Hello,

We sell garden tools online under our own brand, and want to add a robotic lawn mower for family gardens of up to 600 m². We expect to sell 20,000 a year. It should pass over nearly the whole lawn every two days, running at most twelve hours a day.

It works on 28 V, draws 60 W on average, and must mow for 45 minutes on a charge and be back out within two hours. Our boundary wire and dock exist already. The dock's arm reaches 70 mm into the mower's tail, where two sprung contacts, 49 mm apart, press down at 158 mm above the lawn. They give 29.4 V at 1.3 A.

Gardens have slopes of one in three (18°). Owners want a choice of cutting heights from 25 to 50 mm, set without tools and readable at a glance. It stays outdoors all season in sun and rain, and gets hosed down: IP25. It must meet EN 50636-2-107. The blades must stand still within 2 s of pressing stop or of lifting the mower, and the stop control must survive a blow of 200 N. The mower must feel anything taller than 150 mm that it runs into, and turn away.

It travels by parcel, so keep it within 650 × 420 × 250 mm and 9 kg. Our carton limits a courier's drop to 20 g, in any direction, and the mower must arrive working. Returned mowers go back on sale: our workshop has to be able to change scuffed outer pieces and the battery with hand tools.

The maker moulds plastics and assembles garden appliances. Assembly is by hand with screwdrivers, and there is no paint shop.

Regards

---

**What 600 m² asks of speed, width and battery**

At 0.42 m/s and 180 mm of cut, a 45-minute run covers 0.42 × 0.18 × 2,700 = 204 m². Then the mower turns home. Putting the run's 45 Wh back at the dock's 1.3 A takes 45 / 25.2 / 1.3 = 1.37 hours, or 82 minutes, so a cycle lasts 127 minutes. Two days of twelve hours hold 11.3 cycles, or about 2,300 m²: 3.8 passes. With random paths that leaves about e^-3.8, or 2%, uncut.

Seven lithium-ion cells in series hold 25.2 V × 2.5 Ah = 63 Wh. At 60 W that lasts 63 minutes. Cells of 2 Ah have the same size and cost less, but they would last 50 minutes when new, and less than 45 once they had lost a tenth of their capacity.

**Getting up the slope inside 9 kg**

I size the drive for 8 kg on 20°. The slope takes 26.8 N, and I allow a tenth of the wheel load, 7.4 N, for drag in grass. On tyres of 196 mm that is 34.2 × 0.098 / 2 = 1.7 N m a wheel. Speeding up in a second adds 0.2.

Four driven wheels would grip best, but two more gearmotors of 0.7 kg bring 8 kg to 9.4 before their wheels are counted. So two rear wheels drive and steer, and one caster carries the nose. Each wheel gets a 15 W brushless motor and a 100:1 planetary gearbox: 41 rpm, 2.4 N m rated and 4.5 peak. Hall sensors in the motors count the wheels' turns.

The wheel sits on a 10 mm hexagon, engaged for 23 mm. At 4.5 N m the pressure peaks near 12 MPa at the corners, where ASA yields at about 40; the hub's sharp inner corners need an endurance test. The wheel's weight hangs on the gearbox's own bearings, 33 mm from the flange to the tyre's middle.

Driving from the rear risks a light nose. The battery therefore lies ahead of the cutter, 234 mm in front of the axle. I estimate the centre of gravity at 80 mm ahead of the axle and 114 mm up. Standing on 20°, the caster then keeps 78.5 × (80 cos 20° - 114 sin 20°) / 304 = 9 N; drag and acceleration take up to half of that. With the pack over the axle, only 6 N would be there to begin with.

**Small loose blades**

A rigid steel bar of 180 × 30 × 2 mm weighs 85 g and carries about 11 J at 2,900 rpm, all of it behind a hit on a stone or a foot. Three blades of 2.5 g that swing on a disc carry about 0.6 J each and fold back. They pivot at 64 mm and reach 26 mm further: 180 mm of cut at 27 m/s. Each pulls on its pivot with 0.0025 × 0.073 × 304² = 17 N, only 2 MPa of shear in the M4 shoulder screw's 3.1 mm neck. A hit on a stone loads it and its brass insert far more, and is to be tested. A 40 W motor drives the disc directly with 0.13 N m.

**The height of cut in less than one turn**

Raising the whole mower would mean moving both driven axles and the caster together. Moving only the cutter is simpler: its motor sits in a cup of 84 mm that slides on two 8 mm rods. Guard and comb stay on the chassis.

A knob under the lid turns a screw in the cup's nut. An ordinary lead of 4 mm would need nearly nine turns for 35 mm of travel, and no dial could show the setting. Four starts with a lead of 48 mm need 35 × 360 / 48 = 263°, so 25, 30, 40, 50 and 60 mm each get their own tick.

So steep a thread runs back by itself. The cutter's 0.8 kg turns it with 0.8 × 9.81 × 48 / 2π = 60 N mm. A sprung ball presses with about 7 N into 45° seats at a radius of 19.5 mm and holds 136 N mm.

**Feeling a bump, feeling a lift**

A rigid body that gives 1 mm would stop 8 kg from 0.42 m/s with about 700 N. The shell therefore floats on four rubber posts and gives 5 mm each way. Stopping evenly within that would take 8 × 0.42² / (2 × 0.005) = 141 N. The posts are softer than that, so at full speed the shell also runs into its end stops. Two magnets in the shell move over Hall sensors on the chassis. Their wells run into rings on the cover after 5 mm, so the posts needn't take the whole of a sideways drop in the parcel.

Lifting could also be sensed at the shell, but only if it is lifted by the shell. Instead the caster's stem slides in its two bearings. When the nose leaves the ground it drops 10.3 mm and takes a magnet away from a third sensor. This signal and the stop switch both clear a latch that cuts the motors and shorts their windings, whatever the processor does.

The stop button swings on a bar ahead of it, so it can't jam wherever it is hit. Its rear edge sinks 3 mm. That moves the switch by 2 mm, and the switch opens at 0.8.

**Rain out, dock in**

One tub holds the motors, the battery and the two larger boards. Its cover squeezes a 3 mm silicone cord into a groove 2.3 mm deep, under 16 screws. The console on top squeezes a 3 mm foam gasket to 2 mm. The wheel shafts have lip seals, the sliding cup a rubber wiper, and a membrane vent evens out the pressure.

Two nickel-plated brass plates lie in an open bay in the tail at the dock's 158 mm and 49 mm pitch. At 38 × 35 mm they forgive a dock that meets the mower off-centre. They connect to the battery's side of the main switch, through a fuse and a charging transistor.

**Pieces for 20,000 a year, without paint**

This volume carries injection moulds for the housings and dies for the sheet parts. Colour has to be in the plastic, so shell, panel, liner and wheels are ASA, which stands sunlight. Chassis, nose, guard and comb are glass-filled polypropylene. Motor plates, cup, disc and caster fork are glass-filled nylon, for stiffness at screws and bearings. Walls are mostly 2.4 to 3 mm with about 0.75° of draft. Screw bosses are cored for thread-forming screws, so most joints need only a screwdriver. Pressing in rods, bearings and seals, heating inserts and welding the caster ball take more: the maker has to be asked whether it can.

Tyres, posts and wiper are pressed rubber. Caster stem, axle and blade screws are headed from stainless wire. Motors, gearboxes, battery pack, bearings, seals, switches and display are bought.

**Leads, assembly and refurbishing**

Battery and sensor leads run in clips along the tub's walls. The cutter's lead has a loop for its 35 mm of travel. Plugs with different pins differ in series or in number of ways. The cover's leads are long enough to hold it 120 mm above the tub while they are plugged in.

The gearmotors enter the tub from its sides; rods, battery, cutter and boards go in from above. Then come nose and caster, the cover with its console, knob and lid, the wheels, and the shell. Hub, guard and disc go on last, from below.

**Check against the brief**

The model that follows doesn't have the lift sensor that the tail needs, and can't be released without it.

- *600 m² in two days:* about 98% on paper; to be tested.
- *45 minutes:* met, 63 minutes at 60 W with a new pack, and 45 until it has lost 28% of its capacity. With all three motors at rated load (3.7 A) it lasts about 40 minutes.
- *Back out within two hours:* 82 minutes at full current after a run of 45 Wh, 115 from empty; the slow end of the charge is to be tested.
- *Slope:* torque met, 1.7 of 2.4 N m at 20°. The tyres need a friction of about 0.5 to climb, but (24.3 + 7.5) / 46 = 0.7 to back uphill on 18° after a bump, as the drive wheels then carry 46 N. Wet grass is to be tested; if it gives less, the tyres or the way of turning must change.
- *25 to 50 mm, readable, no tools:* range and knob met, 25 to 60 mm in five steps. The scale isn't readable yet: its ticks need moulded figures, and whether it may lie under the lid is to be asked.
- *Size and mass:* met, about 570 × 380 × 220 mm and 8 kg, of 650 × 420 × 250 mm and 9 kg allowed.
- *Dock:* met: the plates' middles lie 71 mm in from the tail (the arm reaches 70), at 158 mm and 49 mm apart.
- *IP25:* to be tested.
- *Sun:* ASA stands it; the lid, the label plate and the polypropylene pieces need UV-stabilised grades. Charging pauses while the pack is too hot; whether two hours are then enough is to be tested.
- *EN 50636-2-107:* to be tested. The side teeth and the fins ahead of the wheels reach down to the lowest cut, 25 mm above the lawn. If they ended at 37 mm, the blades would run 12 mm below them there, and only distance would protect a foot. At 20 mm they would dig in on the crest of an 18° slope, 152 × tan 9° = 24 mm high midway between axle and caster, so the cut goes no lower either. The blade screws' heads hang 2.6 mm below the blades, 22 mm up at the lowest cut, and would touch such a crest: they must become flatter. Only the teeth right at nose and tail end higher, at 39 and 37 mm: they stand over 150 mm from the blades, and lower ones would dig in at the slope's foot. Beside the caster, the comb's rearmost tooth on each side stands in what would be a gap of about 40 mm to the guard's teeth, and leaves 17 mm. A slope met aslant can still brush the side teeth; how they pass that, bumps and tall grass is to be tested.
- *Blades still within 2 s:* missed when only the tail is lifted. Otherwise estimated at 0.8 s from the button and 1 s from a lift; to be tested. Lifting only the tail leaves the caster loaded, and then a tilt sensor has to notice. But that must let 18° pass as a slope, with the drive wheels 304 × sin 18° = 94 mm up. So the tail needs a lift sensor on the same latch; how it feels the wheels leave the lawn has to be worked out.
- *200 N on the stop:* the button lands on the console, and two of the console's screw bosses stand beneath it; to be tested.
- *Obstacles over 150 mm:* the shell's front edge is about 131 mm up, so it meets them first; how lightly it feels them is to be tested. Lower things meet comb, nose or guard, and show only as motor current or tilt.
- *20 g in the carton:* to be tested. The battery pulls on its strap with 84 N, about 160 MPa in the steel, which needs a grade with a guaranteed yield strength instead of DX51D. Left to itself, the cutter would overcome its detent, change its setting on the way and hit an end stop with up to 0.8 × 9.81 × 20 × 0.035 = 5.5 J. So the mower is packed at 50 mm, with a block of moulded pulp (not in the model yet) under the lid and the lid taped shut. The block is slotted for the knob's grip, fills the lid's width and is 120 mm long, which fits between the main switch and the keys. It keeps the knob from turning, against 20 × 60 N mm = 1.2 N m, with 10 N on the lid's sides.
- *Refurbishing:* possible with hand tools, but slow. The shell's front screws lie above the guard, so disc and guard come off first. A new battery means 34 screws. That is what I pay for a tub without a hatch.

design.py (build123d, millimetres) builds the pieces and their assembly, and ends with product, the parts list, where each made piece names the folder of its shop programs. Its other words: bodies: what moves as one, the first standing still; joins: how the copies of a body hold; joints: a tree, each at 0 in the pose drawn; holds_by: the pair that keeps a setting, or hand, or load; lifted: off the floor for this move; stops: copies that meet at the end of a range; couples: gears, screws, belts and cables; followers: pushed along until they touch; rolls: how it runs on the floor; springs: their two ends; cables: drawn only; order: each copy with the way it comes from, and how far; show: about six seconds of the product at work; along: threaded on before the wire is fixed; yearly: how many are made in a year; spec: the ratings, loads, sizes and flows of such a product; drives: what moves each axis; unit: two parts of one bought reducer or screw. Part 1 of 3:

FILE: design.py
"""Robotic lawn mower with two drive wheels, a caster and a floating shell. x: to its right, y: forward, z: up; the origin lies on the lawn under the axle."""

import math
from functools import cache
from itertools import accumulate

from build123d import *


# Axes
TYRE_R = 98
AXLE_Z = TYRE_R
WHEEL_X = 184  # outer face of a wheel
WHEEL_TURN = 60
CUT_Y = 140
CUT_Z = 50  # height of cut as drawn
CUT_LOW, CUT_HIGH = 25, 60  # the side teeth reach down to the lowest cut
CASTER_Y, CASTER_R = 320, 28
TRAIL = 16
HINGE_Y, HINGE_Z = 50, 206
LID_OPEN = 114
STOP_Y, STOP_Z, STOP_TRAVEL = 31, 187.3, 3  # the stop button's hinge, and how far its rear edge sinks
FLOAT = 5  # the shell gives so far to an obstacle

# Mouldings and their screws
DRAFT = math.tan(math.radians(0.75))
WALL, THIN = 3, 2.4
BOSS, PILOT, CLEAR = 8.4, 3.1, 4.4  # for ST3.9
SMALL_BOSS, SMALL_PILOT, SMALL_CLEAR = 6.4, 2.3, 3.3  # for ST2.9

# Shell: right half from tail to nose. Each station has its foot, shoulder crease, panel edge, fender valley and deck.
SKIN = 3
SPRUE_Y, SPRUE_HOLE = -66, 6.5
FOOT_Z = 55
STATIONS = [
    ((0, -159), (0, -157, 169), (0, -114, 203), (0, -76, 206), (0, -30, 209)),
    ((56, -157), (55, -154, 169), (42, -111, 202), (35, -72, 206), (20, -26, 209)),
    ((108, -147), (105, -145, 169), (75, -104, 200), (61, -65, 205), (34, -16, 209)),
    ((146, -135), (138, -133, 170), (103, -95, 199), (82, -58, 204), (42, -8, 209)),
    ((176, -123), (161, -118, 172), (123, -79, 197), (96, -51, 203), (47, 0, 209)),
    ((189, -106), (177, -94, 189), (134, -59, 205), (93, -35, 205), (50, 8, 209)),
    ((190, -52), (185, -48, 209), (143, -28, 212), (92, -14, 207), (53, 16, 209)),
    ((190, 5), (186, 5, 216), (148, 10, 216), (95, 14, 208), (58, 30, 208)),
    ((190, 70), (185, 70, 208), (151, 52, 214), (106, 52, 206), (66, 58, 207)),
    ((189, 124), (184, 123, 192), (151, 82, 209), (114, 81, 204), (71, 84, 206)),
    ((185, 165), (181, 163, 176), (150, 106, 203), (118, 105, 202.5), (74, 104, 205)),
    ((181, 178), (177, 176, 169), (148, 115, 200), (118, 114, 202), (75, 113, 205)),
    ((171, 231), (168, 229, 165), (142, 171, 199), (111, 168, 202), (72, 165, 204)),
    ((153, 293), (150, 291, 162), (131, 231, 196), (99, 227, 199), (58, 222, 201)),
    ((117, 348), (115, 346, 161), (111, 287, 190), (80, 276, 194), (40, 262, 197)),
    ((59, 384), (58, 382, 160), (64, 340, 187), (45, 316, 191), (20, 285, 194)),
    ((0, 396), (0, 394, 159), (0, 361, 186), (0, 331, 190), (0, 293, 193)),
]
CREASES = (4, 10, 11)  # the stations at which a fender begins, turns into its front flank, and ends
# Rear bumper: height, its face from the middle to the corner, and the end of the corner facet
BUMPER = [
    (FOOT_Z, [(0, -173), (60, -170), (120, -158), (176, -134)], (183, -104)),
    (92, [(0, -172), (59, -169), (119, -157), (173, -134)], (181, -103)),
    (112, [(0, -171.5), (56, -168.5), (112, -158), (164, -137.5)], (179, -102)),
    (124, [(0, -171), (50, -168.5), (99, -160.5), (145, -146)], (177, -102)),
    (152, [(0, -150), (48, -148), (96, -139), (140, -121)], (168, -96)),
]
HEM_TAIL, ARCH_X = 61, 166
LEDGE, LEDGE_Z = [(175, -133), (186.5, -110), (174, -112)], 64  # at the foot of each corner facet
ARCH = [(-111, HEM_TAIL), (-107, 106), (-91, 152), (-53, 191), (0, 207), (54, 194), (95, 155), (112, 120)]
HEM = [(119, 112), (130, 110), (235, 121), (330, 129), (410, 132)]
SILL_Z, SILL_CORNER = 141, 7
BAY = [(0, -79), (38, -84), (74, -104), (95, -127), (104, -146), (110, -185)]  # plan of the charging bay
WINDOW = [(0, 202), (36, 200), (68, 191), (86, 175), (95, 152), (97, 125)]  # its arch, x and z
SILL = [(0, -133), (60, -131), (110, -121)]
OPENING_TAIL = [(0, -51), (28, -45), (54, -25), (69, 12)]
OPENING = [(69, 12), (89, 48), (98, 107), (94, 172), (78, 238), (48, 292), (0, 316)]
PANEL_GAP, PANEL = 0.4, 2.4
LINER_IN, LINER_DOWN = 10, 17
PANEL_SCREWS = [(50, -58), (115, 15), (56, 318)]
LINER_SCREWS = [(112, 66, 78), (109, 190, 99)]  # x, y, and the heading of the liner's rim there
WELL_Z, NOSE_WELL_Z = 186, 174  # underside of the wells for these screws
POSTS = [(111, -72), (111, 232)]
POST_TOP, POST_D, POST_WAIST = 176, 21, 14
BUSH_FLANGE, BUSH_BODY, BUSH_COLLAR, BUSH_THREAD, POST_HOLE = (15, 1.5), (8, 10), (10, 6), 8.5, 5.5  # an M5 bush is bonded into each end of a post, and anchored by its collar
MAGNET_AT, MAGNET_WELL, BRACE_Z = (73, 284), 14, 146

# Chassis and cover
RIM_Z, FLANGE, FLANGE_T = 130, 8, 4.4
TUB = [(90, -126, 25), (90, 304, 25)]
TUB_DRAFT = math.tan(math.radians(1))
BAY_FLOOR, DECK_FLOOR, RAMP = 72, 85, (30, 55)
RIM_SCREWS = [(50, -138), (102, -100), (102, -48), (102, 55), (102, 135), (102, 205), (102, 276), (40, 316)]
LIP_PLAY, LIP_T, LIP_H = 0.25, 2, 6  # the cover's lip enters the tub
CORD, CORD_OUT, GROOVE_W, GROOVE_DEEP = 3, 2, 3.8, 2.3
TUBE_END, TUBE_BORE, PLATE_T = 132, 43.6, 4
PLATE_SCREWS = [(31, 19), (31, -19)]
ARM_X, GUSSET_Y, NOSE_SCREWS = 87, 308, [(315.5, 102), (334, 102)]
VENT_AT = (-62, 150)
CLIPS = [(76, 100), (76, 170)]
COVER_Z, SHOULDER_Z, BROW_Z = 167.4, 154.6, 181
DIMPLE_AT, DIMPLE_D, DIMPLE_Z = (68, -57), 20, 163  # a recess in each flank of the brow
HUMP = [(66, -125, 16), (86, -72, 30), (86, 190, 120), (45, 298, 30)]
HATCH = [(47, 76, 10), (55, 100, 10), (55, 152, 10), (18, 200, 10), (18, 234, 6)]
TAIL_HATCH = [(54, -16, 6), (54, 13, 6)]
SHELF_Z, SHELF = 155, [(68, -140, 1), (68, -112, 40), (44, -66, 45)]
PAD_X, PAD_Y, PAD_W, PAD_L, PAD_T, PAD_Z = 24.5, -102, 38, 35, 0.8, 158
PAD_LEG, PAD_TONGUE, PAD_SEAT, PAD_BEND = 28, 6.3, 154, 1.2  # the tongue takes a 6.3 x 0.8 push-on receptacle
PAD_TONGUE_Z, PAD_BOSS_Z, PAD_PLAY = (144, 138), 148, 0.1

# Nose and caster
NOSE = [(90.2, 293), (90.2, 346, 8), (62, 371, 10), (22, 382, 80)]
NOSE_TOP, NOSE_LIP, NOSE_EDGE, CHEEK_Z, CHEEK_Y = 117, 82, 3, 75, 341
STEM_D, BEARING_D, BEARING_W, BEARING_Z, BEARING_TOP, BEARING_FLANGE = 8, 16, 5, 72, 102, (18, 1.1)  # two flanged bearings F688
STEM_PLAY, LIFT_MAGNET = 0.04, (15, 6)  # the stem slides in its bearings, and carries a ring magnet between two clips
BEARING_SEAT = BEARING_D - 0.03  # reamed through
FORK_TOP, FORK_HEM, HOOD_R, FORK_EAR, AXLE_D = 70, 19, 32.5, 34, 6
STEM_FOOT, KNURL_Z, COLLAR_D, DOWEL_R = 59, 65, 10.5, 18
STEM_GROOVE, AXLE_GROOVE = (7, NOSE_TOP + 0.3, 0.95), (5, -FORK_EAR - 1.05, 0.75)  # diameter, place and width, for DIN 6799 clips 7 and 5
CLIP_Z = (STEM_GROOVE[1], STEM_GROOVE[1] + STEM_GROOVE[2] + LIFT_MAGNET[1] + 0.05)
DROP_SLEEVE = (7.9, 10, 5)  # bore, diameter and length: pushed onto the stem under the lower clip, it ends the drop and keeps the magnet off the bearing's steel
CASTER_DROP = CLIP_Z[0] - BEARING_TOP - DROP_SLEEVE[2]

# Console, lid and stop button
APRON_Z, CONSOLE_Z, TAIL_Z, PEDESTAL_Z = 169.4, 190, 184, 200
APRON = [(0, -41), (50, -34), (77, 10), (84, 106), (83, 175), (70, 240), (43, 289), (0, 306)]
GASKET = [(50, -36, 22), (75, 10, 60), (75, 185, 110), (34, 289, 24)]
GASKET_W, GASKET_T = 5, 3  # soft closed-cell EPDM, 25 kPa at a quarter's squeeze
TOWER_FROM = 76
LID_EDGE = [(0, 25, 212), (34, 29, 212), (55, 52, 211), (65, 106, 209), (61, 171, 206), (47, 230, 201), (24, 263, 197), (0, 271, 196)]
LID_FLARE, LID_WALL = 0.42, 2.2
CROWN_Y, CROWN_Z, CROWN_LONG, CROWN_ACROSS = 40, 213, 1650, 800
LID_HEM = [(0, 192), (300, 180)]
CAP_W, CAP_TAIL, CAP_Y, CAP_GAP = 38.3, 13.5, 62.5, 0.7
SWING_GAP = 1.4  # ahead of the hinge cap, where the lid's edge swings over its corner
LABEL_Y, LABEL_SIZE, LABEL_Z, LABEL_T, LABEL_PLAY = 44, (58, 22), 211.3, 0.5, 0.2
BAR_D, CRADLE_X = 5, 30
FINGER_W, SCOOP_AT, SCOOP_R = 23, (0, 286, 196), 22
LID_FEET = (44, 205)
CATCH_AT, CATCH_MAGNET, CATCH_GAP = (0, 250), (6, 3), 0.4
CAP_SCREW, CAP_SEAT = (16, 39.5), 203  # under the label
CONSOLE_SCREWS = [(22, -24.5), (60, 86), (50, 172), (12, 250)]  # close inside the gasket; the third pair of bosses stands in collars of the cover
BUTTON = [(0, -28), (23, -24), (37, -12), (39, 3), (30, 11.5), (15, 11.5), (0, 10.5)]
BUTTON_Z, BUTTON_HEM, BUTTON_STEM, SWITCH_Y = 218, 187, (22, -5), -8
STOP_ARM_X, STOP_ARM_T, STOP_ARM_Z, STOP_BAR_D, STOP_CRADLE_X = 28, 2.4, 197, 4, 25
STOP_TURN = math.degrees(math.asin(STOP_TRAVEL / (STOP_Y - BUTTON[0][1])))
SWITCH_D, PLUNGER_TOP, PLUNGER_TRAVEL = 10, 209, 4  # M10 x 0.75
POWER_AT, POWER_D, POWER_L, POWER_TRAVEL = (-22, 92), 12, 18, 2  # the main switch, M12 x 0.75
STEM_COLLAR, STEM_COLLAR_L = 13.4, 8  # takes an end cap of 12.7
ELECTRODES = [(49, 7), (49, -3)]
KNOB_D, KNOB_Z, KNOB_H = 46, 190.1, 14.4
DETENT_R, DETENT_SEAT, BALL_D = 19.5, (2.1, 2.1), 4
PANE_Y, PANE_SIZE, PANE_T = 206, (46, 18), 1
KEYS_Y, KEYS_X, KEY_D, KEY_POST_Z, KEY_BEAD = 231, (-24, -8, 8, 24), 9, 6.3, 1
KEYPAD_SIZE, KEYPAD_WALL = (64, 15), 1.5

# Boards and battery
BOARD_T, BOARD_CORNER = 1.6, 4
MAIN_AT, MAIN_SIZE, MAIN_HOLES = (0, 5, 124), (160, 90), (72, 38)
SENSOR_AT, SENSOR_SIZE, SENSOR_HOLES = (0, 280, 120), (148, 38), (55, -4)
SHELL_SENSOR_AT, LIFT_SENSOR_Y = (69, 278), 296.5  # behind and inside the shell's magnets, so that each way of a bump reads differently
DISPLAY_AT, DISPLAY_SIZE, DISPLAY_HOLES = (0, 218, 178.4), (72, 46), [(31, -17), (31, 2)]
BATTERY_Y, BATTERY_SIZE, STRAP_X, STRAP_W, STRAP_T = 234, (134, 70, 22), 76, 20, 1.5  # the pack lies ahead of the cutter, and keeps the nose down on a slope
STRAP_END, STRAP_HOLE, CUSHION_X, CUSHION, CUSHION_GAP = 8, 4.5, 48, (24, 18, 3), 2
STRAP_Z = DECK_FLOOR + WALL + BATTERY_SIZE[2] + CUSHION_GAP

# Drive wheels: z runs outward along the axle from the wheel's outer face
RIM_R, RIM_IN, TYRE_BASE, TYRE_Z = 79.3, 76.3, 89, (-37, -1)
LUGS, LUG_ROOT, LUG_TIP, LUG_GAP = 24, 10, 5, 9
STRETCH = 0.022  # the tyre is moulded so much under size
KEYS, KEY_W, KEY_H, KEY_END = 12, 3, 2, -7
LATCHES, LATCH_W, LATCH_H, LATCH_Z = 6, 12, 2.8, (-16, -9)  # barbs between the keys keep the tyre from walking off
WEB_Z, HUB_Z, HUB_D = -22, (-41, -13), 18
SHAFT_D, SHAFT_FLATS, SHAFT_END = 12, 10, 168  # it ends in a hexagon
GEARBOX_D, GEARBOX_L, GEARBOX_PCD, SPIGOT_D, RATIO = 42, 52, 35, 25, 100
MOTOR_L, MOTOR_PCD, MOTOR_PILOT, MOTOR_SEAT, ROTOR_D, ROTOR_OUT = 48, 32, 22, 44, 5, 14
SEAL_D, SEAL_W, PLATE_RING, CUTTER_RING = 22, 5, 46, 50
FIELD_Z, SPOKE_Z, FIELD_R, DISH_R = -12, -5, 68.5, 72.5
POCKET, POCKET_Z = [(14, 27), (33, 47), (17, 61), (0, 64)], -18  # half of a field between two forks
SPOKE = [(9, 17), (16.5, 50), (22, 56), (44, 57), (37, 65), (13.5, 63), (8.5, 55), (1.5, 17)]  # one arm of a fork
VENT = [(3, 47), (5, 56), (9, 63.5), (10, 67)]  # the opening between its arms
BOSS_R = 23
HOOK_R, HOOK_W, BARB = 66.6, 10, 0.7

# Cutter and height of cut
GUARD_R, GUARD_Z, DISH_Z, DISH_TOP_R, GUARD_HEM, TEETH_Z, GUARD_T = 174, 60, 74, 86, 55, 37, 2.6
GUARD_WAIST, GUARD_WHEEL, GUARD_TAIL, GUARD_CORNER = 138, (-101, 106), -124, 169
GUARD_RAMP = (25, 60)
GUARD_SCREWS, GUARD_WELL = [(77, -100), (75, 75), (70, 245)], 15  # the guard hangs on the chassis, and only the disc moves
GUARD_RIBS_X, GUARD_RIBS_Y, ACCESS_D = (0, 55, 122), (-107.5, -60, -15), 10
FIN_ROOT, FIN_LEAN = GUARD_Z - 1.5, 10  # the fins follow the tyres
TEETH_FROM, TEETH_STEP, TEETH_COUNT, TAIL_TEETH, TAIL_PITCH = -4, 9.2, 8, 12, 27.6
CASTER_ROOM, COMB_W, COMB_Z, COMB_SCREWS = 55, 69, 55, [(62, 270), (62, 286)]
CUP_R, CUP_Z, CUP_TOP, CUP_FLOOR, NUT_SCREW_R = 42, 70, 157, 3.5, 48
ROD_AT, ROD_D, ROD_Z, ROD_L, SLEEVE_D, SLEEVE_Z = (42, 100), 8, 87, 100, 13.6, (127, 168)
SLEEVE_BORES, OVERRUN = (8.1, 8.5), 0.5  # the left bore is wider, so that the rods' distance may stray
ROD_PLAY, ROD_STRAY = 0.1, 0.4  # the console's left seat is a slot, longer by so much each way along the line of the rods
COLLAR_R, COLLAR_Z, WIPER_T, LIP_R = 43.5, 94, 3.5, 40.4  # as fitted, the lip grips the cup by 0.8 to 1.1 a side
WIPER_GRIP = COLLAR_R + 2.5  # the tie seals the band, so it is hardly stretched and the lip keeps its size
LEAD, STARTS, THREAD_R, ROOT_R, FLANK, GROOVE_FLOOR, THREAD_PLAY = 48, 4, 11, 9, 0.95, 1.8, 0.5  # all heights of cut lie within 263 degrees of the knob
SCREW_Z, NUT_H, JOURNAL_D, JOURNAL_FLATS = (129.4, 199.5), 13, 12, 9.5
RIDGE_TURN, END_STOP_R, JOURNAL_PLAY = 55, 13.5, 0.4
RING_POCKET_D, RING_POCKET_Z = JOURNAL_D + 3.2, CONSOLE_Z - 3  # for the O-ring 12 x 2 under the knob
RING_LEAD_L, RING_LEAD_ANGLE = 1.2, 20  # journal and pocket lead this ring in, as ISO 3601-2 asks
RING_LEAD = RING_LEAD_L * math.tan(math.radians(RING_LEAD_ANGLE))
KNOB_TURNS = [(CUT_Z - height) * 360 / LEAD for height in (CUT_LOW, 30, 40, 50, CUT_HIGH)]
CUTTER_D, CUTTER_L, CUTTER_PCD, SPINDLE_D = 60, 40, 40, 8
DISC_R, DISC_Z, DISC_T, DISC_PCD = 74, 51.2, 3, 30
HUB_FLANGE, HUB_NECK, HUB_SPIGOT, HUB_H, SET_SCREW_Z = (40, 6), 20, (14, 2), 14.5, 10.2
SPINDLE_END = DISC_Z + DISC_T - HUB_SPIGOT[1] - CUP_Z - CUP_FLOOR  # from the motor's flange
BLADE_L, BLADE_W, BLADE_T, BLADE_EYE, BLADE_HOLE, BLADE_BEVEL, PIVOT_R = 35, 18, 0.6, 9, 6.3, 20, 64
PIVOT_HEAD, PIVOT_SHOULDER, PIVOT_SOCKET, PIVOT_RELIEF, PIVOT_L = (11, 2.6), (6, 1.2), (3, 2), (3.1, 1), 7
INSERT_HOLE, INSERT_L, INSERT_HEAD = 5.6, 5.7, (7.9, 0.8)  # for a headed M4 insert with a knurl of 6.3


def both(places):
    """Places on the right side, and their twins on the left."""
    return [(side * p[0], *p[1:]) for p in places for side in (1, -1)]


def around(radius, count, start=0, centre=(0, 0)):
    turns = [math.radians(start + 360 * k / count) for k in range(count)]
    return [(centre[0] + radius * math.cos(t), centre[1] + radius * math.sin(t)) for t in turns]


def whole(half):
    """A symmetric outline, anticlockwise, from its right half."""
    return [*half, *[(-p[0], *p[1:]) for p in half[::-1] if p[0]]]


def moved_in(points, inset):
    """Each corner of an anticlockwise outline, moved so that its sides move in by inset."""
    flat, out = [Vector(p[0], p[1]) for p in points], []
    for a, b, c, p in zip(flat[-1:] + flat[:-1], flat, flat[1:] + flat[:1], points):
        m, n = [Vector(-d.Y, d.X).normalized() for d in (b - a, c - b)]
        q = b + (m + n) * (inset / (1 + m.dot(n)))
        out.append((q.X, q.Y, *p[2:]))
    return out


def cornered(points, inset, z):
    """An outline of straight sides through corners (x, y) or (x, y, radius)."""
    corners, arcs = [Vector(p[0], p[1], z) for p in moved_in(points, inset)], []
    for a, b, c, p in zip(corners[-1:] + corners[:-1], corners, corners[1:] + corners[:1], points):
        u, v = (a - b).normalized(), (c - b).normalized()
        if len(p) < 3:
            arcs.append((b, None, b))
            continue
        radius, half = max(p[2] - math.copysign(1, v.cross(u).Z) * inset, 0.4), math.acos(u.dot(v)) / 2
        arcs.append((b + u * (radius / math.tan(half)), b + (u + v).normalized() * (radius / math.sin(half) - radius), b + v * (radius / math.tan(half))))
    edges = []
    for (start, middle, end), after in zip(arcs, arcs[1:] + arcs[:1]):
        edges += [Edge.make_three_point_arc(start, middle, end)] if middle is not None else []
        edges.append(Edge.make_line(end, after[0]))
    return Wire(edges)


def spaced(points):
    """Spline parameters by the distances between points."""
    return [0, *accumulate(math.dist(a[:2], b[:2]) for a, b in zip(points, points[1:]))]


def smooth(points, inset, z):
    """A closed smooth outline through points, which starts square to the middle plane; inset may be a list, one for each point."""
    insets = inset if isinstance(inset, list) else [inset] * len(points)
    through = [(*moved_in(points, i)[k][:2], z) for k, i in enumerate(insets)]
    return Wire([Edge.make_spline([*through, through[0]], tangents=[(1, 0, 0)] * 2, parameters=spaced([*points, points[0]]), scale=False)])


def prism(points, *levels, outline=cornered):
    """A solid through levels (z, inset) of one outline."""
    return Solid.make_loft([outline(points, inset, z) for z, inset in levels], ruled=True)


def drafted(points, z0, z1, inset=0.0, outline=cornered, draft=DRAFT):
    """An outline at z0, narrowing toward z1."""
    return prism(points, (z0, inset), (z1, inset + draft * abs(z1 - z0)), outline=outline)


def turned(profile, at=(0, 0)):
    """A profile of (radius, z), turned about an upright axis."""
    section = Face(Wire.make_polygon([(r, 0, z) for r, z in profile]))
    return Solid.revolve(section, 360, Axis.Z).moved(Location((*at[:2], 0)))


def peg(d, z0, z1, at=(0, 0), draft=DRAFT):
    """A round boss or core: d across at z0, narrowing toward z1. A negative draft widens it."""
    return turned([(0, z0), (d / 2, z0), (d / 2 - draft * abs(z1 - z0), z1), (0, z1)], at)


def bore(d, z0, z1, at=(0, 0)):
    return peg(d, z0, z1, at, 0)


def seat(d, z0, z1, at=(0, 0), draft=0, lead_in=0.4):
    """A hole with a lead-in at z0."""
    way = math.copysign(1, z1 - z0)
    return turned([(0, z0), (d / 2 + lead_in, z0), (d / 2, z0 + way * lead_in), (d / 2 - draft * abs(z1 - z0), z1), (0, z1)], at)


def slotted_seat(d, stray, z0, z1, at, lead_in):
    """A seat that opens downward, drawn out by stray each way along x."""
    x, y = at
    middle = across(whole([(d / 2 + lead_in, z0), (d / 2, z0 + lead_in), (d / 2, z1)]), stray).moved(Location((x, y, 0)))
    return middle.fuse(*[seat(d, z0, z1, (x + way * stray, y), lead_in=lead_in) for way in (1, -1)])


def pilot(d, z0, z1, at=(0, 0)):
    """A cored hole for a thread-forming screw."""
    return seat(d, z0, z1, at, 0.7 * DRAFT)


def block(x0, x1, y0, y1, z0, z1):
    return Solid.make_box(x1 - x0, y1 - y0, z1 - z0, Plane((x0, y0, z0)))


def box_outline(x0, x1, y0, y1, *radius):
    return [(x1, y0, *radius), (x1, y1, *radius), (x0, y1, *radius), (x0, y0, *radius)]


def rib(a, b, thickness, z0, z1):
    """A wall from a to b: thickness at its root z0, thinner toward z1."""
    d = (Vector(*b) - Vector(*a)).normalized() * (thickness / 2)
    return drafted([(a[0] + d.Y, a[1] - d.X), (b[0] + d.Y, b[1] - d.X), (b[0] - d.Y, b[1] + d.X), (a[0] - d.Y, a[1] + d.X)], z0, z1, draft=0.8 * DRAFT)


def across(profile, half=250):
    """A side profile of (y, z), right across the mower."""
    return Solid.extrude(Face(Wire.make_polygon([(-half, y, z) for y, z in profile])), (2 * half, 0, 0))


def pattern(shape, count, start=0):
    return [shape.rotate(Axis.Z, start + 360 * k / count) for k in range(count)]


def sewn(bands, ends=()):
    """A solid from bands, each lofted through its rings, and flat ends."""
    faces = [f for rings in bands for f in Shell.make_loft(rings, ruled=len(rings) == 2).faces()]
    return Solid(Shell(faces + [Face(w) for w in ends])).fix()


def cut(*tools):
    """Takes solids, or lists of them, out of the part that is being built."""
    add([solid for tool in tools for solid in (tool if isinstance(tool, list) else [tool])], mode=Mode.SUBTRACT)


def at_side(side, x, y=0, z=AXLE_Z):
    """The place of a piece whose z points outward on the right (1) or left (-1) side; its y points up."""
    return Plane((side * x, y, z), x_dir=(0, side, 0), z_dir=(side, 0, 0)).location


# ---------------------------------------------------------------- shell, top panel and liner


def shell_line(column, inset=0.0, rise=0.0):
    """One of the shell's five lines, all round."""
    points = whole([(*s[column], FOOT_Z)[:3] for s in STATIONS])
    return [(x, y, z + rise) for x, y, z in moved_in(points, inset)]


def shell_ring(points):
    """Tail, fenders and nose: curves that meet in creases."""
    guide, count = shell_line(1), len(points)
    corners = [-CREASES[0], *CREASES, *[count - k for k in CREASES[::-1]]]
    runs = [[k % count for k in range(a, b + 1)] for a, b in zip(corners, corners[1:])]
    return Wire([Edge.make_spline([points[k] for k in run], parameters=spaced([guide[k] for k in run])) for run in runs])


def top_rings(rise, inset=0.0):
    """Panel edge, fender valley and deck."""
    return [shell_ring(shell_line(2, inset, rise)), shell_ring(shell_line(3, 0, rise)), shell_ring(shell_line(4, 0, rise))]


def top_end(rise):
    return shell_ring([(x / 2, (y + CUT_Y) / 2, CONSOLE_Z + 12 + rise) for x, y, _ in shell_line(4)])


@cache
def shell_body(wall=0.0):
    foot, crease = shell_ring(shell_line(0, wall, -wall)), shell_ring(shell_line(1, wall, -0.65 * wall))
    top, end = top_rings(-1.05 * wall, 0.25 * wall), top_end(-wall)
    return sewn([[foot, crease], [crease, top[0]], top, [top[-1], end]], [foot, end])


@cache
def bumper_body(wall=0.0):
    rings = []
    for k, (z, face, end) in enumerate(BUMPER):
        lean = 1.25 if k == len(BUMPER) - 1 else 1
        points = [(x, y, z - wall * (0.6 if k == 0 else 0.3)) for x, y in moved_in(whole([*face, end]), lean * wall)]
        curve = Edge.make_spline(points[-3:] + points[:4], parameters=list(range(7)))
        rings.append(Wire([curve, *[Edge.make_line(a, b) for a, b in zip(points[3:-3], points[4:-2])]]))
    return sewn([rings[:-1], rings[-2:]], [rings[0], rings[-1]])


@cache
def bay_body(grown=0.0, floor=SILL_Z):
    """The charging bay, open upward and to the rear."""
    line = [(-x, y) for x, y in BAY[:0:-1]] + BAY
    rings = []
    for z, out in ((SILL_Z - 6, grown), (240, grown + DRAFT * (240 - SILL_Z))):
        points = [(x, y, z) for x, y in moved_in(line[::-1], -out)]
        rings.append(Wire([Edge.make_spline(points, parameters=spaced(line)), Edge.make_line(points[-1], points[0])]))
    r, flat = SILL_CORNER + grown, WINDOW[-1][0]
    knee = [Vector(flat + r * math.sin(t), -200, floor + r - r * math.cos(t)) for t in (0, 0.6, 1.2)]
    sides = [[Vector(side * p.X, p.Y, p.Z) for p in (*knee, knee[-1] + Vector(40, 0, 103))] for side in (1, -1)]
    edges = [e for a, b, c, d in sides for e in (Edge.make_three_point_arc(a, b, c), Edge.make_line(c, d))] + [Edge.make_line(sides[0][k], sides[1][k]) for k in (0, 3)]
    return Solid.make_loft(rings, ruled=True) & Solid.extrude(Face(Wire(edges)), (0, 150, 0))


def window_body():
    """The arch through the bay's wall, and the floor in front of the sill."""
    arch = [(-x, -150, z) for x, z in WINDOW[:0:-1]] + [(x, -150, z) for x, z in WINDOW]
    tunnel = Solid.extrude(Face(Wire([Edge.make_spline(arch), Edge.make_line(arch[-1], arch[0])])), (0, 82, 0))
    sill = [(-x, y, 100) for x, y in SILL[:0:-1]] + [(x, y, 100) for x, y in SILL]
    ahead = Wire([Edge.make_spline(sill), *Wire.make_polygon([sill[-1], (sill[-1][0], 0, 100), (sill[0][0], 0, 100), sill[0]], close=False).edges()])
    return tunnel & Solid.extrude(Face(ahead), (0, 0, 120))


def under_hem(rise=0.0, half=250):
    """All that lies under the shell's lower edge and wheel arches."""
    line = [(-half, y, z) for y, z in moved_in([(-240, 0), (-240, HEM_TAIL), *ARCH, *HEM, (460, HEM[-1][1]), (460, 0)], rise)]
    arch, hem = line[2 : 2 + len(ARCH)], line[2 + len(ARCH) : -2]
    corner = Edge.make_three_point_arc(arch[-1], hem[0], hem[1])
    rest = Wire.make_polygon([*line[-3:], *line[:3]], close=False)
    under = Solid.extrude(Face(Wire([Edge.make_spline(arch), corner, Edge.make_spline(hem[1:]), *rest.edges()])), (2 * half, 0, 0))
    return under - block(-ARCH_X, ARCH_X, ARCH[0][0], HEM[0][0], ARCH[-1][1] + 5, 250)


def opening_points():
    return whole(OPENING_TAIL + OPENING[1:])


def opening_ring(inset, heights):
    """The top opening: an arc round the stop button and an oval round the lid."""
    plan, tail = opening_points(), len(OPENING_TAIL) - 1
    points = [(x, y, z) for (x, y), z in zip(moved_in(plan, inset), heights)]
    runs = [range(-tail, tail + 1), range(tail, len(plan) - tail + 1)]
    return Wire([Edge.make_spline([points[k] for k in run], parameters=spaced([plan[k] for k in run])) for run in runs])


def opening_body(grown=0.0):
    return Solid.extrude(Face(opening_ring(-grown, [170] * len(opening_points()))), (0, 0, 60))


@cache
def shell_height(x, y):
    return max(p.Z for p, _ in shell_body().find_intersection_points(Axis((abs(x), y, 0), (0, 0, 1))))


def shell_wells():
    """Place, width and underside of each well: for the panel's screws, the posts and the magnets."""
    screws = [(p[:2], BOSS + 2 * THIN + 1.4, NOSE_WELL_Z if p[1] > 300 else WELL_Z) for p in both(PANEL_SCREWS + LINER_SCREWS)]
    return screws + [(p, POST_D, POST_TOP) for p in both(POSTS)] + [(p, MAGNET_WELL, RIM_Z + WALL + 2) for p in both([MAGNET_AT])]


def shell_room(wall):
    return shell_body(wall).fuse(bumper_body(wall))


def make_shell():
    with BuildPart() as room:
        add(shell_room(SKIN))
        cut(bay_body(SKIN, SILL_Z - SKIN))
        cut([peg(d, z, 225, at, -DRAFT) for at, d, z in shell_wells()])
        # the magnets' wells end the float and take a knock: ribs brace them to the nose and the side
        cut([rib((x, y), end, 2.4, 202, BRACE_Z) for x, y in both([MAGNET_AT]) for end in ((x, y + 110), (2.4 * x, y))])
    with BuildPart() as shell:
        add(shell_room(0))
        add([drafted([(side * x, y) for x, y in LEDGE][::side], FOOT_Z + 2, LEDGE_Z) for side in (1, -1)])
        cut(bay_body(), room.part, window_body(), under_hem(), opening_body(5))
        cut([peg(10.1 if d == MAGNET_WELL else d - 2 * THIN, z + THIN, 225, at, -0.7 * DRAFT) for at, d, z in shell_wells()])
        cut([bore(POST_HOLE if d == POST_D else CLEAR, z - 1, z + 4, at) for at, d, z in shell_wells()], bore(SPRUE_HOLE, 195, 225, (0, SPRUE_Y)))
    return shell.part


def make_top_panel():
    under, edge, top = top_rings(PANEL_GAP), shell_ring(shell_line(2, 0, PANEL_GAP + 1.5)), top_rings(PANEL_GAP + PANEL, 1.2)
    wells = shell_wells()[: 2 * len(PANEL_SCREWS + LINER_SCREWS)]
    with BuildPart() as panel:
        add(sewn([under, [under[0], edge], [edge, top[0]], top, [top[-1], under[-1]]]))
        cut(bay_body(1.5), opening_body())
        add(shell_body().moved(Location((0, 0, PANEL_GAP + 1))) & Compound([peg(BOSS - 0.4, z + THIN, 225, at, -DRAFT) for at, _, z in wells]))
        cut([pilot(PILOT, z + THIN, shell_height(*at) - 0.3, at) for at, _, z in wells])
    return panel.part


def liner_ring(inset, drop):
    return opening_ring(inset, [shell_height(*p) - drop for p in opening_points()])


def liner_tabs():
    """Each tab's place, and how far and how high the liner's rim lies from it: the tab's hole is the origin, and x points away from the liner."""
    places = [Location((side * x, y, WELL_Z), (0, 0, heading - 90 if side > 0 else 270 - heading)) for x, y, heading in LINER_SCREWS for side in (1, -1)]
    rims = [liner_ring(-2.7, 0.2).closest_points(Vertex(place.position))[0] - place.position for place in places]
    return [(place, math.hypot(rim.X, rim.Y), rim.Z) for place, rim in zip(places, rims)]


def leaning(low, high):
    """A plate between two rectangles (x0, x1, half width, z)."""
    return Solid.make_loft([cornered(box_outline(x0, x1, -w, w), 0, z) for x0, x1, w, z in (low, high)], ruled=True)


def make_liner():
    section = [(0.3, 0.2), (-2.7, 0.2), (-2.7, 2.8), (LINER_IN - 2.4, LINER_DOWN), (LINER_IN, LINER_DOWN), (LINER_IN, LINER_DOWN - 1.2)]
    rings = [liner_ring(*corner) for corner in section]
    with BuildPart() as liner:
        add(sewn([[a, b] for a, b in zip(rings, rings[1:] + rings[:1])]))
        for place, reach, high in liner_tabs():
            leg = leaning((-reach - 1, -reach + 1.7, 5.7, -THIN), (-reach - 1.8, -reach + 0.9, 6, high - 0.8))
            foot = prism([(-reach, -5.5), (6, -5.5, 5), (6, 5.5, 5), (-reach, 5.5)], (-THIN, 0), (0, 0))
            add((leg + foot - bore(CLEAR, -4, 1)).moved(place))
    return liner.part


def bush_profile():
    """The outside of a post's bush, from its axis at the face round to its closed end."""
    (flange, thick), (body, long), (collar, high) = BUSH_FLANGE, BUSH_BODY, BUSH_COLLAR
    return [(0, 0), (flange / 2, 0), (flange / 2, thick), (body / 2, thick), (body / 2, long - high), (collar / 2, long - high), (collar / 2, long), (0, long)]


def bush_places():
    """The bushes in the foot and in the head of a post."""
    return [Location(), Pos(0, 0, POST_TOP - RIM_Z - WALL) * Rot(180, 0, 0)]


def make_shell_post():
    """Origin: the middle of its foot."""
    tall, r, waist = POST_TOP - RIM_Z - WALL, POST_D / 2, POST_WAIST / 2
    with BuildPart() as post:
        with BuildSketch(Plane.XZ):
            Polygon((0, 0), (r - 2, 0), (r, 2), (r, 7), (waist, 11), (waist, tall - 17), (r, tall - 13), (r, tall - 1), (r - 1, tall), (0, tall), align=None)
        revolve()
        cut([turned(bush_profile()).moved(place) for place in bush_places()])
    return post.part


# ---------------------------------------------------------------- chassis, cover and nose


def tub_body(wall=0.0, top=RIM_Z):
    """The chassis tub, or with wall the room in it: a deep bay for the drives, a raised deck over the cutter."""
    sides = prism(whole(TUB), (60, wall + TUB_DRAFT * (RIM_Z - 60)), (top, wall + TUB_DRAFT * (RIM_Z - top)))
    lap = 0.27 * wall
    floor = [(-150, BAY_FLOOR + wall), (RAMP[0] - lap, BAY_FLOOR + wall), (RAMP[1] - lap, DECK_FLOOR + wall), (330, DECK_FLOOR + wall), (330, 200), (-150, 200)]
    return sides & across(floor)


def main_holes():
    return [(x, way * y) for x, y in both([MAIN_HOLES]) for way in (1, -1)]


def board_posts():
    """Place and top of the posts that carry the main board and the sensor board."""
    main = [(x, MAIN_AT[1] + y) for x, y in main_holes()]
    return [(p, MAIN_AT[2]) for p in main] + [((x, SENSOR_AT[1] + y), SENSOR_AT[2]) for x, y in both([SENSOR_HOLES])]


def floor_at(y):
    return BAY_FLOOR + (DECK_FLOOR - BAY_FLOOR) * min(max((y - RAMP[0]) / (RAMP[1] - RAMP[0]), 0), 1)


def post_cores(grown=0.0):
    """The board posts are hollow from below."""
    return [peg(7 + 2 * grown, floor_at(at[1]) - 4, top - 12 + grown, at, 1.6 / (top - 8 - floor_at(at[1]))) for at, top in board_posts()]


def rim_ear(at, reach=11):
    """The outline of a lug that runs from the rim's flange out to at."""
    x, y = at
    r = BOSS / 2 + 1.2
    if abs(x) > TUB[0][0]:
        return box_outline(*sorted((x - math.copysign(reach, x), x + math.copysign(r, x))), y - r, y + r, r - 0.4)
    return box_outline(x - r, x + r, *sorted((y - math.copysign(reach, y), y + math.copysign(r, y))), r - 0.4)


def motor_tube():
    """The tube round a gearmotor with its four screw bosses; z runs outward from the mower's middle."""
    root, tube = TUB[0][0] - 2, []
    for x, y in both(PLATE_SCREWS):
        tube += [peg(BOSS + 0.4, root, TUBE_END, (x, y), 0.7 * DRAFT), rib((x * 0.66, y * 0.66), (x, y), 2.8, root, TUBE_END - 0.5)]
    return peg(TUBE_BORE + 7.6, root, TUBE_END, draft=0.7 * DRAFT).fuse(*tube)


def motor_tube_holes():
    return [peg(TUBE_BORE + 0.9, TUBE_END, TUB[0][0] - 5, draft=0.7 * DRAFT), *[peg(CLEAR + 0.2, TUBE_END, TUBE_END - 14, p) + pilot(PILOT, TUBE_END - 14, TUB[0][0] + 1, p) for p in both(PLATE_SCREWS)]]


def nose_arm(side):
    """An arm that carries the nose. It leaves the tub's corner squarely, as a gusset under the flange."""
    end, top = NOSE_SCREWS[-1][0] + 8, NOSE_TOP - WALL - 0.3
    plan = [(side * x, y) for x, y in ((78.8, 297.4), (ARM_X, GUSSET_Y + 1.6), (ARM_X, end), (ARM_X - 3.6, end), (ARM_X - 3.6, GUSSET_Y + 2.6), (75.8, 299.4))][::side]
    return prism(plan, (DECK_FLOOR + 6, 0.4), (RIM_Z, 0)) - across([(GUSSET_Y, top), (end + 1, top), (end + 1, RIM_Z + 1), (GUSSET_Y - 0.3, RIM_Z + 1)])


def tub_skirt():
    """The sides go on down to the guard, in line with the nose's cheeks."""
    tub = whole(TUB)
    ring = prism(tub, (CHEEK_Z, 1.35), (DECK_FLOOR + 1, 1.15)) - prism(tub, (CHEEK_Z - 1, 3.35), (DECK_FLOOR + 2, 3.55))
    return ring & block(-100, 100, RAMP[0], 320, 0, RIM_Z)


def make_chassis():
    deck, tub, rod_foot = DECK_FLOOR + WALL, whole(TUB), SLEEVE_Z[0] - (CUT_Z - CUT_LOW) - OVERRUN
    half_w, half_l = BATTERY_SIZE[0] / 2 + 1.3, BATTERY_SIZE[1] / 2 + 1.3
    with BuildPart() as chassis:
        add([tub_body(), tub_skirt()])
        add([peg(BOSS + 0.4, DECK_FLOOR + 1, BAY_FLOOR, p) for p in both(GUARD_SCREWS[1:])])
        add(prism(tub, (RIM_Z - FLANGE_T - 0.15, 1), (RIM_Z - FLANGE_T, -FLANGE + 0.1), (RIM_Z, -FLANGE)))
        add([prism(rim_ear(at), (RIM_Z - WALL, 0), (RIM_Z, 0)).fuse(peg(BOSS, RIM_Z - 1, NOSE_TOP, at)) for at in both(RIM_SCREWS)])
        add([shape for side in (1, -1) for shape in (motor_tube().moved(at_side(side, 0)), nose_arm(side))])
        cut(tub_body(WALL, RIM_Z + 1))
        groove = [prism(tub, (RIM_Z - GROOVE_DEEP, -CORD_OUT + way * GROOVE_W / 2), (RIM_Z + 1, -CORD_OUT + way * GROOVE_W / 2)) for way in (-1, 1)]
        cut(groove[0] - groove[1])
        # inside: collar round the cutter, seats for the guide rods, board posts, battery cradle, vent seat and cable clips
        inside = [peg(2 * COLLAR_R + 5.4, deck - 1, COLLAR_Z, (0, CUT_Y)), peg(16, deck - 1, deck + 3, VENT_AT)]
        inside += [peg(ROD_D + 6, deck - 1, rod_foot, p) for p in both([ROD_AT])]
        inside += [peg(11.5, floor_at(at[1] - 6) + 1, top, at, 2.2 / (top - floor_at(at[1]))) & tub_body(1) for at, top in board_posts()]
        inside += [peg(BOSS + 0.4, deck - 1, STRAP_Z, p) for p in both([(STRAP_X, BATTERY_Y)])] + [peg(BOSS + 0.4, BAY_FLOOR + 2, deck, p) for p in both(GUARD_SCREWS[:1])]
        inside += [rib((x, BATTERY_Y - 28), (x, BATTERY_Y + 28), 2.2, deck - 1, deck + 10) for x in (half_w, -half_w)]
        inside += [rib((-45, BATTERY_Y + y), (45, BATTERY_Y + y), 2.2, deck - 1, deck + 10) for y in (half_l, -half_l)]
        inside += [rib((x + way * 3.4, y - 4), (x + way * 3.4, y + 4), 2.2, deck - 1, deck + 12) for x, y in both(CLIPS) for way in (1, -1)]
        add(inside)
        cut(
            peg(2 * COLLAR_R + 0.4, DECK_FLOOR - 1, COLLAR_Z + 1, (0, CUT_Y)),
            bore(10, DECK_FLOOR - 1, deck + 4, VENT_AT),
            [seat(ROD_D - 0.08, rod_foot, ROD_Z, p) for p in both([ROD_AT])],
            [pilot(PILOT, BAY_FLOOR, DECK_FLOOR + 0.5, p) for p in both(GUARD_SCREWS)],
            [pilot(PILOT, RIM_Z, NOSE_TOP - 1, p) for p in both(RIM_SCREWS)],
            [pilot(PILOT, STRAP_Z, deck, p) for p in both([(STRAP_X, BATTERY_Y)])],
            [pilot(SMALL_PILOT, top, top - 9.5, at) for at, top in board_posts()],
            post_cores(),
            [hole.moved(at_side(side, 0)) for side in (1, -1) for hole in motor_tube_holes()],
            [bore(CLEAR, ARM_X - 5, ARM_X + 1).moved(at_side(side, 0, *at)) for side in (1, -1) for at in NOSE_SCREWS],
        )
    return chassis.part


def hump_body(wall=0.0):
    """The cover's raised middle, with the brow behind the console."""
    base = whole(HUMP)
    deck = whole([(52, -76, 10), (78, -50, 28), (80, 188, 114), (41, 292, 25)])
    hump = Solid.make_loft([cornered(base, wall, RIM_Z + 1 - wall), cornered(base, wall + 0.6, SHOULDER_Z - 2.5 - 0.6 * wall), cornered(base, 0.6 * wall + 2.6, SHOULDER_Z - 0.8 * wall), cornered(deck, 0.55 * wall, COVER_Z - wall)], ruled=True)
    foot, top = whole([(60, -118, 10), (79, -66, 14), (72, -42, 6)]), whole([(40, -66, 10), (54, -56, 5), (52, -47, 3)])
    return hump.fuse(Solid.make_loft([cornered(foot, 1.2 * wall, SHOULDER_Z - 7 - wall), cornered(top, 0.6 * wall, BROW_Z - wall)], ruled=True))


def shelf_body(grown=0.0):
    """The scoop over the shelf for the charging plates."""
    return prism(whole(SHELF), (SHELF_Z - grown, -grown), (SHELF_Z + 32, -grown - 9))


def pad_slots():
    """Middle of each tongue of the charging plates."""
    return [(x, PAD_Y + way * (PAD_L - PAD_T) / 2) for x in (PAD_X, -PAD_X) for way in (1, -1)]


def dimples(grown=0.0):
    return [peg(DIMPLE_D + 2 * grown, DIMPLE_Z - grown, BROW_Z + 1, at, -0.05) for at in both([DIMPLE_AT])]


def cover_lip():
    """It leads the cover into the tub and stiffens the flange; at the tail the hump's wall stands in its place."""
    tub, out, foot = whole(TUB), WALL + LIP_PLAY, RIM_Z - LIP_H
    ring = prism(tub, (foot, out + 1), (foot + 2, out + 0.1), (RIM_Z + 1, out)) - prism(tub, (foot - 1, out + LIP_T - 0.1), (RIM_Z + 2, out + LIP_T))
    return ring - prism(box_outline(-HUMP[0][0] - 2, HUMP[0][0] + 2, TUB[0][1], TUB[0][1] + 20), (foot - 1, -0.2), (RIM_Z + 2, 0))

def make_chassis_cover():
    plate, slot_w, slot_t = RIM_Z + WALL, PAD_TONGUE / 2 + 2 * PAD_PLAY, PAD_T / 2 + PAD_PLAY
    with BuildPart() as room:
        add(hump_body(WALL))
        cut(shelf_body(WALL + 0.6), dimples(WALL))
        cut([prism(box_outline(x - 5.5, x + 5.5, y - 2.6, y + 2.6, 1), (PAD_BOSS_Z, 0.15), (SHELF_Z, 0)) for x, y in pad_slots()])
    with BuildPart() as cover:
        add(prism(whole(TUB), (RIM_Z, -FLANGE), (plate, -FLANGE)))
        add([prism(rim_ear(at), (RIM_Z, 0), (plate, 0)) for at in both(RIM_SCREWS)])
        add([prism(box_outline(*sorted((x - math.copysign(27, x), x + math.copysign(13.5, x))), y - 13.5, y + 13.5, 13), (RIM_Z, 0), (plate, 0)) for x, y in both(POSTS)])
        add([peg(POST_D + 1, RIM_Z + 1, RIM_Z - 18, p) - peg(POST_D - 3.6, RIM_Z, RIM_Z - 19, p, -DRAFT) for p in both(POSTS)])
        add([peg(POST_D + 5, plate - 1, plate + 3, p) - peg(POST_D + 0.2, plate, plate + 4, p, -0.3) for p in both(POSTS)])
        add(hump_body().cut(shelf_body(), *dimples()))
        add(cover_lip())
        # a bead locates the console's gasket, and two collars the console
        add(prism(whole(GASKET), (COVER_Z - 1, GASKET_W + 0.4), (COVER_Z + 0.9, GASKET_W + 0.4)) - prism(whole(GASKET), (COVER_Z - 2, GASKET_W + 2), (COVER_Z + 1, GASKET_W + 2)))
        add([peg(BOSS + 4, COVER_Z - 1, COVER_Z + 3, p) - seat(BOSS - 0.2, COVER_Z + 3, COVER_Z, p, lead_in=0.8) for p in both(CONSOLE_SCREWS[2:3])])
        for at in both([MAGNET_AT]):  # rings that end the shell's float
            ring = MAGNET_WELL + 2 * FLOAT
            add(peg(ring + 5, plate - 1, plate + 7, at) - peg(ring - 0.05, plate, plate + 8, at, -DRAFT))
        cut(room.part)
        cut([prism(whole(hatch), (COVER_Z - 4, 0), (COVER_Z + 1, 0)) for hatch in (HATCH, TAIL_HATCH)])
        cut([bore(CLEAR, RIM_Z - 1, plate + 1, p) for p in both(RIM_SCREWS)], [bore(POST_HOLE, RIM_Z - 1, plate + 1, p) for p in both(POSTS)])
        cut([bore(CLEAR, COVER_Z - 4, COVER_Z + 1, p) for p in both(CONSOLE_SCREWS)])
        cut([prism(box_outline(x - PAD_W / 2 - 2, x + PAD_W / 2 + 2, PAD_Y - PAD_L / 2 - 1.5, PAD_Y + PAD_L / 2 + 1.5, 5), (PAD_SEAT, 0), (SHELF_Z + 0.5, 0)) for x in (PAD_X, -PAD_X)])
        cut([block(x - slot_w, x + slot_w, y - slot_t, y + slot_t, PAD_BOSS_Z - 1, SHELF_Z) for x, y in pad_slots()])
    return cover.part


def pad_flat():
    """Half the developed length of the plate's top, and the length of one bend."""
    return PAD_L / 2 - PAD_T - PAD_BEND, math.pi / 2 * (PAD_BEND + 0.43 * PAD_T)


def make_charging_plate(folded=True):
    """Origin: the middle of its top face. The front tongue is its terminal; the rear one is folded over under the cover."""
    half, foot, fold = pad_flat()[0], PAD_SEAT - PAD_Z, PAD_BOSS_Z - PAD_Z
    with BuildPart() as plate:
        with BuildSketch(Plane.XY.offset(-PAD_T)):
            RectangleRounded(PAD_W, 2 * half - 0.2, 4)
            Rectangle(PAD_LEG, 2 * half)
        extrude(amount=PAD_T)
        for way, tip in zip((-1, 1), PAD_TONGUE_Z):
            with BuildSketch(Plane.YZ):
                with Locations((way * half, -PAD_T - PAD_BEND)):
                    Circle(PAD_BEND + PAD_T)
                    Circle(PAD_BEND, mode=Mode.SUBTRACT)
                    Rectangle(5, 5, align=(Align.MIN if way > 0 else Align.MAX, Align.MIN), mode=Mode.INTERSECT)
            extrude(amount=PAD_LEG / 2, both=True)
            y0, y1 = sorted((way * PAD_L / 2, way * (PAD_L / 2 - PAD_T)))
            add(block(-PAD_LEG / 2, PAD_LEG / 2, y0, y1, foot, -PAD_T - PAD_BEND))
            if folded and way < 0:
                add(across([(y0, foot), (y0, fold - PAD_T / 2), (y0 + PAD_T / 2, fold - PAD_T), (y0 + PAD_BOSS_Z - tip, fold - PAD_T), (y0 + PAD_BOSS_Z - tip, fold), (y1, fold), (y1, foot)], PAD_TONGUE / 2))
            else:
                add(block(-PAD_TONGUE / 2, PAD_TONGUE / 2, y0, y1, tip - PAD_Z, foot))
    return plate.part


def nose_body(wall=0.0):
    body = prism(whole(NOSE), (CHEEK_Z - 2 - wall, wall - 0.6), (NOSE_TOP - wall, wall))
    return body if wall else body.fillet(NOSE_EDGE, body.edges().group_by(Axis.Z)[-1].sort_by(Axis.Y)[1:])


def under_nose(rise=0.0):
    return across([(250, 40), (420, 40), (420, NOSE_LIP + rise), (CHEEK_Y + 5, NOSE_LIP + rise), (CHEEK_Y, CHEEK_Z + rise), (250, CHEEK_Z + rise)])


def behind_nose(grown=0.0):
    """Room for the tub's front and its gussets."""
    return prism(whole([(ARM_X + 0.5, 200), (ARM_X + 0.5, GUSSET_Y + 0.4), (80, GUSSET_Y + 0.4), (70, TUB[1][1] + 0.3)]), (50, -0.8 - grown), (NOSE_TOP + 1, -grown))


def bearing_faces():
    """The heights on which the bearings' flanges lie."""
    return BEARING_Z + BEARING_FLANGE[1], BEARING_TOP - BEARING_FLANGE[1]


def nose_well():
    """The well into which the caster's magnet drops, with a drain to the rear."""
    floor = bearing_faces()[1]
    drain = drafted(box_outline(-2, 2, TUB[1][1] - 2, CASTER_Y), floor, NOSE_TOP + 1, draft=-DRAFT)
    return peg(BEARING_FLANGE[0] + 0.4, floor, NOSE_TOP + 1, (0, CASTER_Y), -DRAFT) + drain


def make_nose():
    at, (low, high) = (0, CASTER_Y), bearing_faces()
    with BuildPart() as nose:
        add(nose_body())
        cut(nose_body(WALL), under_nose())
        add(peg(BEARING_D + 7, NOSE_TOP - 1, low, at, DRAFT))
        add([rib((side * 9.5, CASTER_Y), (side * 58, CASTER_Y), 2.2, NOSE_TOP - 1, NOSE_TOP - 20) for side in (1, -1)])
        add(rib((0, CASTER_Y + 9.5), (0, NOSE[-1][1] - 2.6), 2.2, NOSE_TOP - 1, NOSE_TOP - 20))
        cut(behind_nose())
        cut(nose_well(), seat(BEARING_SEAT, high, low + 1, at), seat(BEARING_SEAT, low, high - 1, at))
        cut([bore(CLEAR, ARM_X - 1, ARM_X + 6).moved(at_side(side, 0, *at)) for side in (1, -1) for at in NOSE_SCREWS])
    return nose.part


def make_chassis_seal():
    path = cornered(whole(TUB), -CORD_OUT, 0)
    with BuildPart() as seal:
        with BuildSketch(Plane(path @ 0, z_dir=path % 0)):
            Circle(CORD / 2)
        sweep(path=path)
    return seal.part


def make_battery_strap():
    with BuildPart() as strap:
        with BuildSketch():
            RectangleRounded(2 * (STRAP_X + STRAP_END), STRAP_W, 4)
            with Locations(*both([(STRAP_X, 0)])):
                Circle(STRAP_HOLE / 2, mode=Mode.SUBTRACT)
        extrude(amount=STRAP_T)
    return strap.part


def make_battery_cushion():
    with BuildPart() as cushion:
        with BuildSketch():
            RectangleRounded(*CUSHION[:2], 2)
        extrude(amount=CUSHION[2])
    return cushion.part


# ---------------------------------------------------------------- console, lid and stop button


def lid_sides(inset, z0, z1):
    """The lid's flared wall between two heights."""
    plan = whole(LID_EDGE)
    return prism(plan, *[(z, [1.08 * inset + LID_FLARE * (z - p[2]) for p in plan]) for z in (z0, z1)], outline=smooth)


def crown(drop):
    """All under the lid's domed top."""
    long, sag = CROWN_LONG - drop, 100**2 / (2 * (CROWN_ACROSS - drop))
    side = [Vector(x, 0, long - sag * abs(x) / 100) for x in (-100, 0, 100)]
    section = Wire([Edge.make_three_point_arc(*side), *Wire.make_polygon([side[2], (100, 0, long - 70), (-100, 0, long - 70), side[0]], close=False).edges()])
    return Solid.revolve(Face(section).rotate(Axis.X, 3), -13, Axis.X).moved(Location((0, CROWN_Y, CROWN_Z - CROWN_LONG)))


@cache
def lid_body(wall=0.0):
    return lid_sides(wall, 176 - wall, 216) & crown(wall)


def under_lid(rise=0.0):
    (y0, z0), (y1, z1) = LID_HEM
    return across([(y0, 150), (y1, 150), (y1, z1 + rise), (y0, z0 + rise)], 120)


def hinge_notch(grown=0.0):
    """Narrowest at the height of the bar."""
    w = CAP_W + CAP_GAP + grown
    return prism(box_outline(-w, w, 0, CAP_Y + SWING_GAP + grown), (170, -0.4), (HINGE_Z, 0), (220, -0.2))


def finger_notch(grown=0.0):
    return drafted(box_outline(-FINGER_W, FINGER_W, 255, 310), 170, 193 + grown, -grown)


def catch_pocket(z, way):
    return bore(CATCH_MAGNET[0] + 0.2, z - way, z + way * CATCH_MAGNET[1], CATCH_AT)


def make_lid():
    with BuildPart() as room:
        add(lid_body(LID_WALL))
        cut(prism(box_outline(-CAP_W - 3.4, CAP_W + 3.4, 0, HINGE_Y + 8), (170, 0.5), (220, -0.1)))
        cut([peg(3.6, CONSOLE_Z, 215, p, -DRAFT) for p in both([LID_FEET])], [rib((x, HINGE_Y + 6), (x, TOWER_FROM - 3), 2.4, 215, HINGE_Z - 8) for x in (CAP_W + 2.3, -CAP_W - 2.3)])
        cut(peg(CATCH_MAGNET[0] + 3, CONSOLE_Z + CATCH_GAP, 215, CATCH_AT, -DRAFT) - catch_pocket(CONSOLE_Z + CATCH_GAP, 1) - peg(CATCH_MAGNET[0] - 1, CONSOLE_Z, 216, CATCH_AT))
    with BuildPart() as lid:
        add(lid_body())
        cut(room.part, under_lid(), hinge_notch(), finger_notch())
        add(bore(BAR_D, -CAP_W - 2, CAP_W + 2).moved(at_side(1, 0, HINGE_Y, HINGE_Z)))
    return lid.part


def cap_body(wall=0.0):
    """The outside is a part of the lid's dome; the room under it has a flat ceiling."""
    sides = prism(box_outline(-CAP_W, CAP_W, CAP_TAIL, CAP_Y, 1 + wall), (TAIL_Z - wall, wall - 0.1), (LABEL_Z - 2 if wall else 216, wall + 0.2))
    return sides & (lid_sides(wall, 176, 216) if wall else lid_body())


def cap_slot(grown=0.0):
    """The way for the lid's bar through the cap's sides."""
    r = BAR_D / 2 + 0.25 + grown
    return across([(HINGE_Y - r - 0.4, 170), (HINGE_Y + r + 0.4, 170), (HINGE_Y + r, HINGE_Z + r), (HINGE_Y - r, HINGE_Z + r)], 70)


def arm_notches(grown=0.0):
    """The ways for the stop button's arms through the cap's rear wall."""
    half = STOP_ARM_T / 2 + 0.7
    return [drafted(box_outline(x - half, x + half, CAP_TAIL - 4, STOP_Y - 4), TAIL_Z - 1, STOP_ARM_Z - 0.5 + grown, -grown) for x in (STOP_ARM_X, -STOP_ARM_X)]


def make_hinge_cap():
    w, l = LABEL_SIZE[0] / 2, LABEL_SIZE[1] / 2
    with BuildPart() as cap:
        add(cap_body())
        cut(cap_body(LID_WALL), cap_slot(), arm_notches())
        add([rib((x, STOP_Y - 2.5), (x, STOP_Y + 4), 2.2, LABEL_Z - 1, STOP_Z + STOP_BAR_D / 2 + 0.2) for x in (STOP_CRADLE_X - 1, 1 - STOP_CRADLE_X)])  # keep the stop button's bar in its cradles
        add([peg(SMALL_BOSS + 4, CAP_SEAT, LABEL_Z - 1, p, -DRAFT) for p in both([CAP_SCREW])])
        cut(prism(box_outline(-w, w, LABEL_Y - l, LABEL_Y + l, 4), (LABEL_Z, 0), (220, 0)))
        cut([peg(SMALL_BOSS - 0.2, CAP_SEAT + 2, 215, p, -DRAFT) for p in both([CAP_SCREW])], [bore(SMALL_CLEAR, CAP_SEAT - 1, CAP_SEAT + 3, p) for p in both([CAP_SCREW])])
    return cap.part


def make_label_plate():
    with BuildPart() as plate:
        with BuildSketch():
            RectangleRounded(*[size - 2 * LABEL_PLAY for size in LABEL_SIZE], 4 - LABEL_PLAY)
        extrude(amount=LABEL_T)
    return plate.part
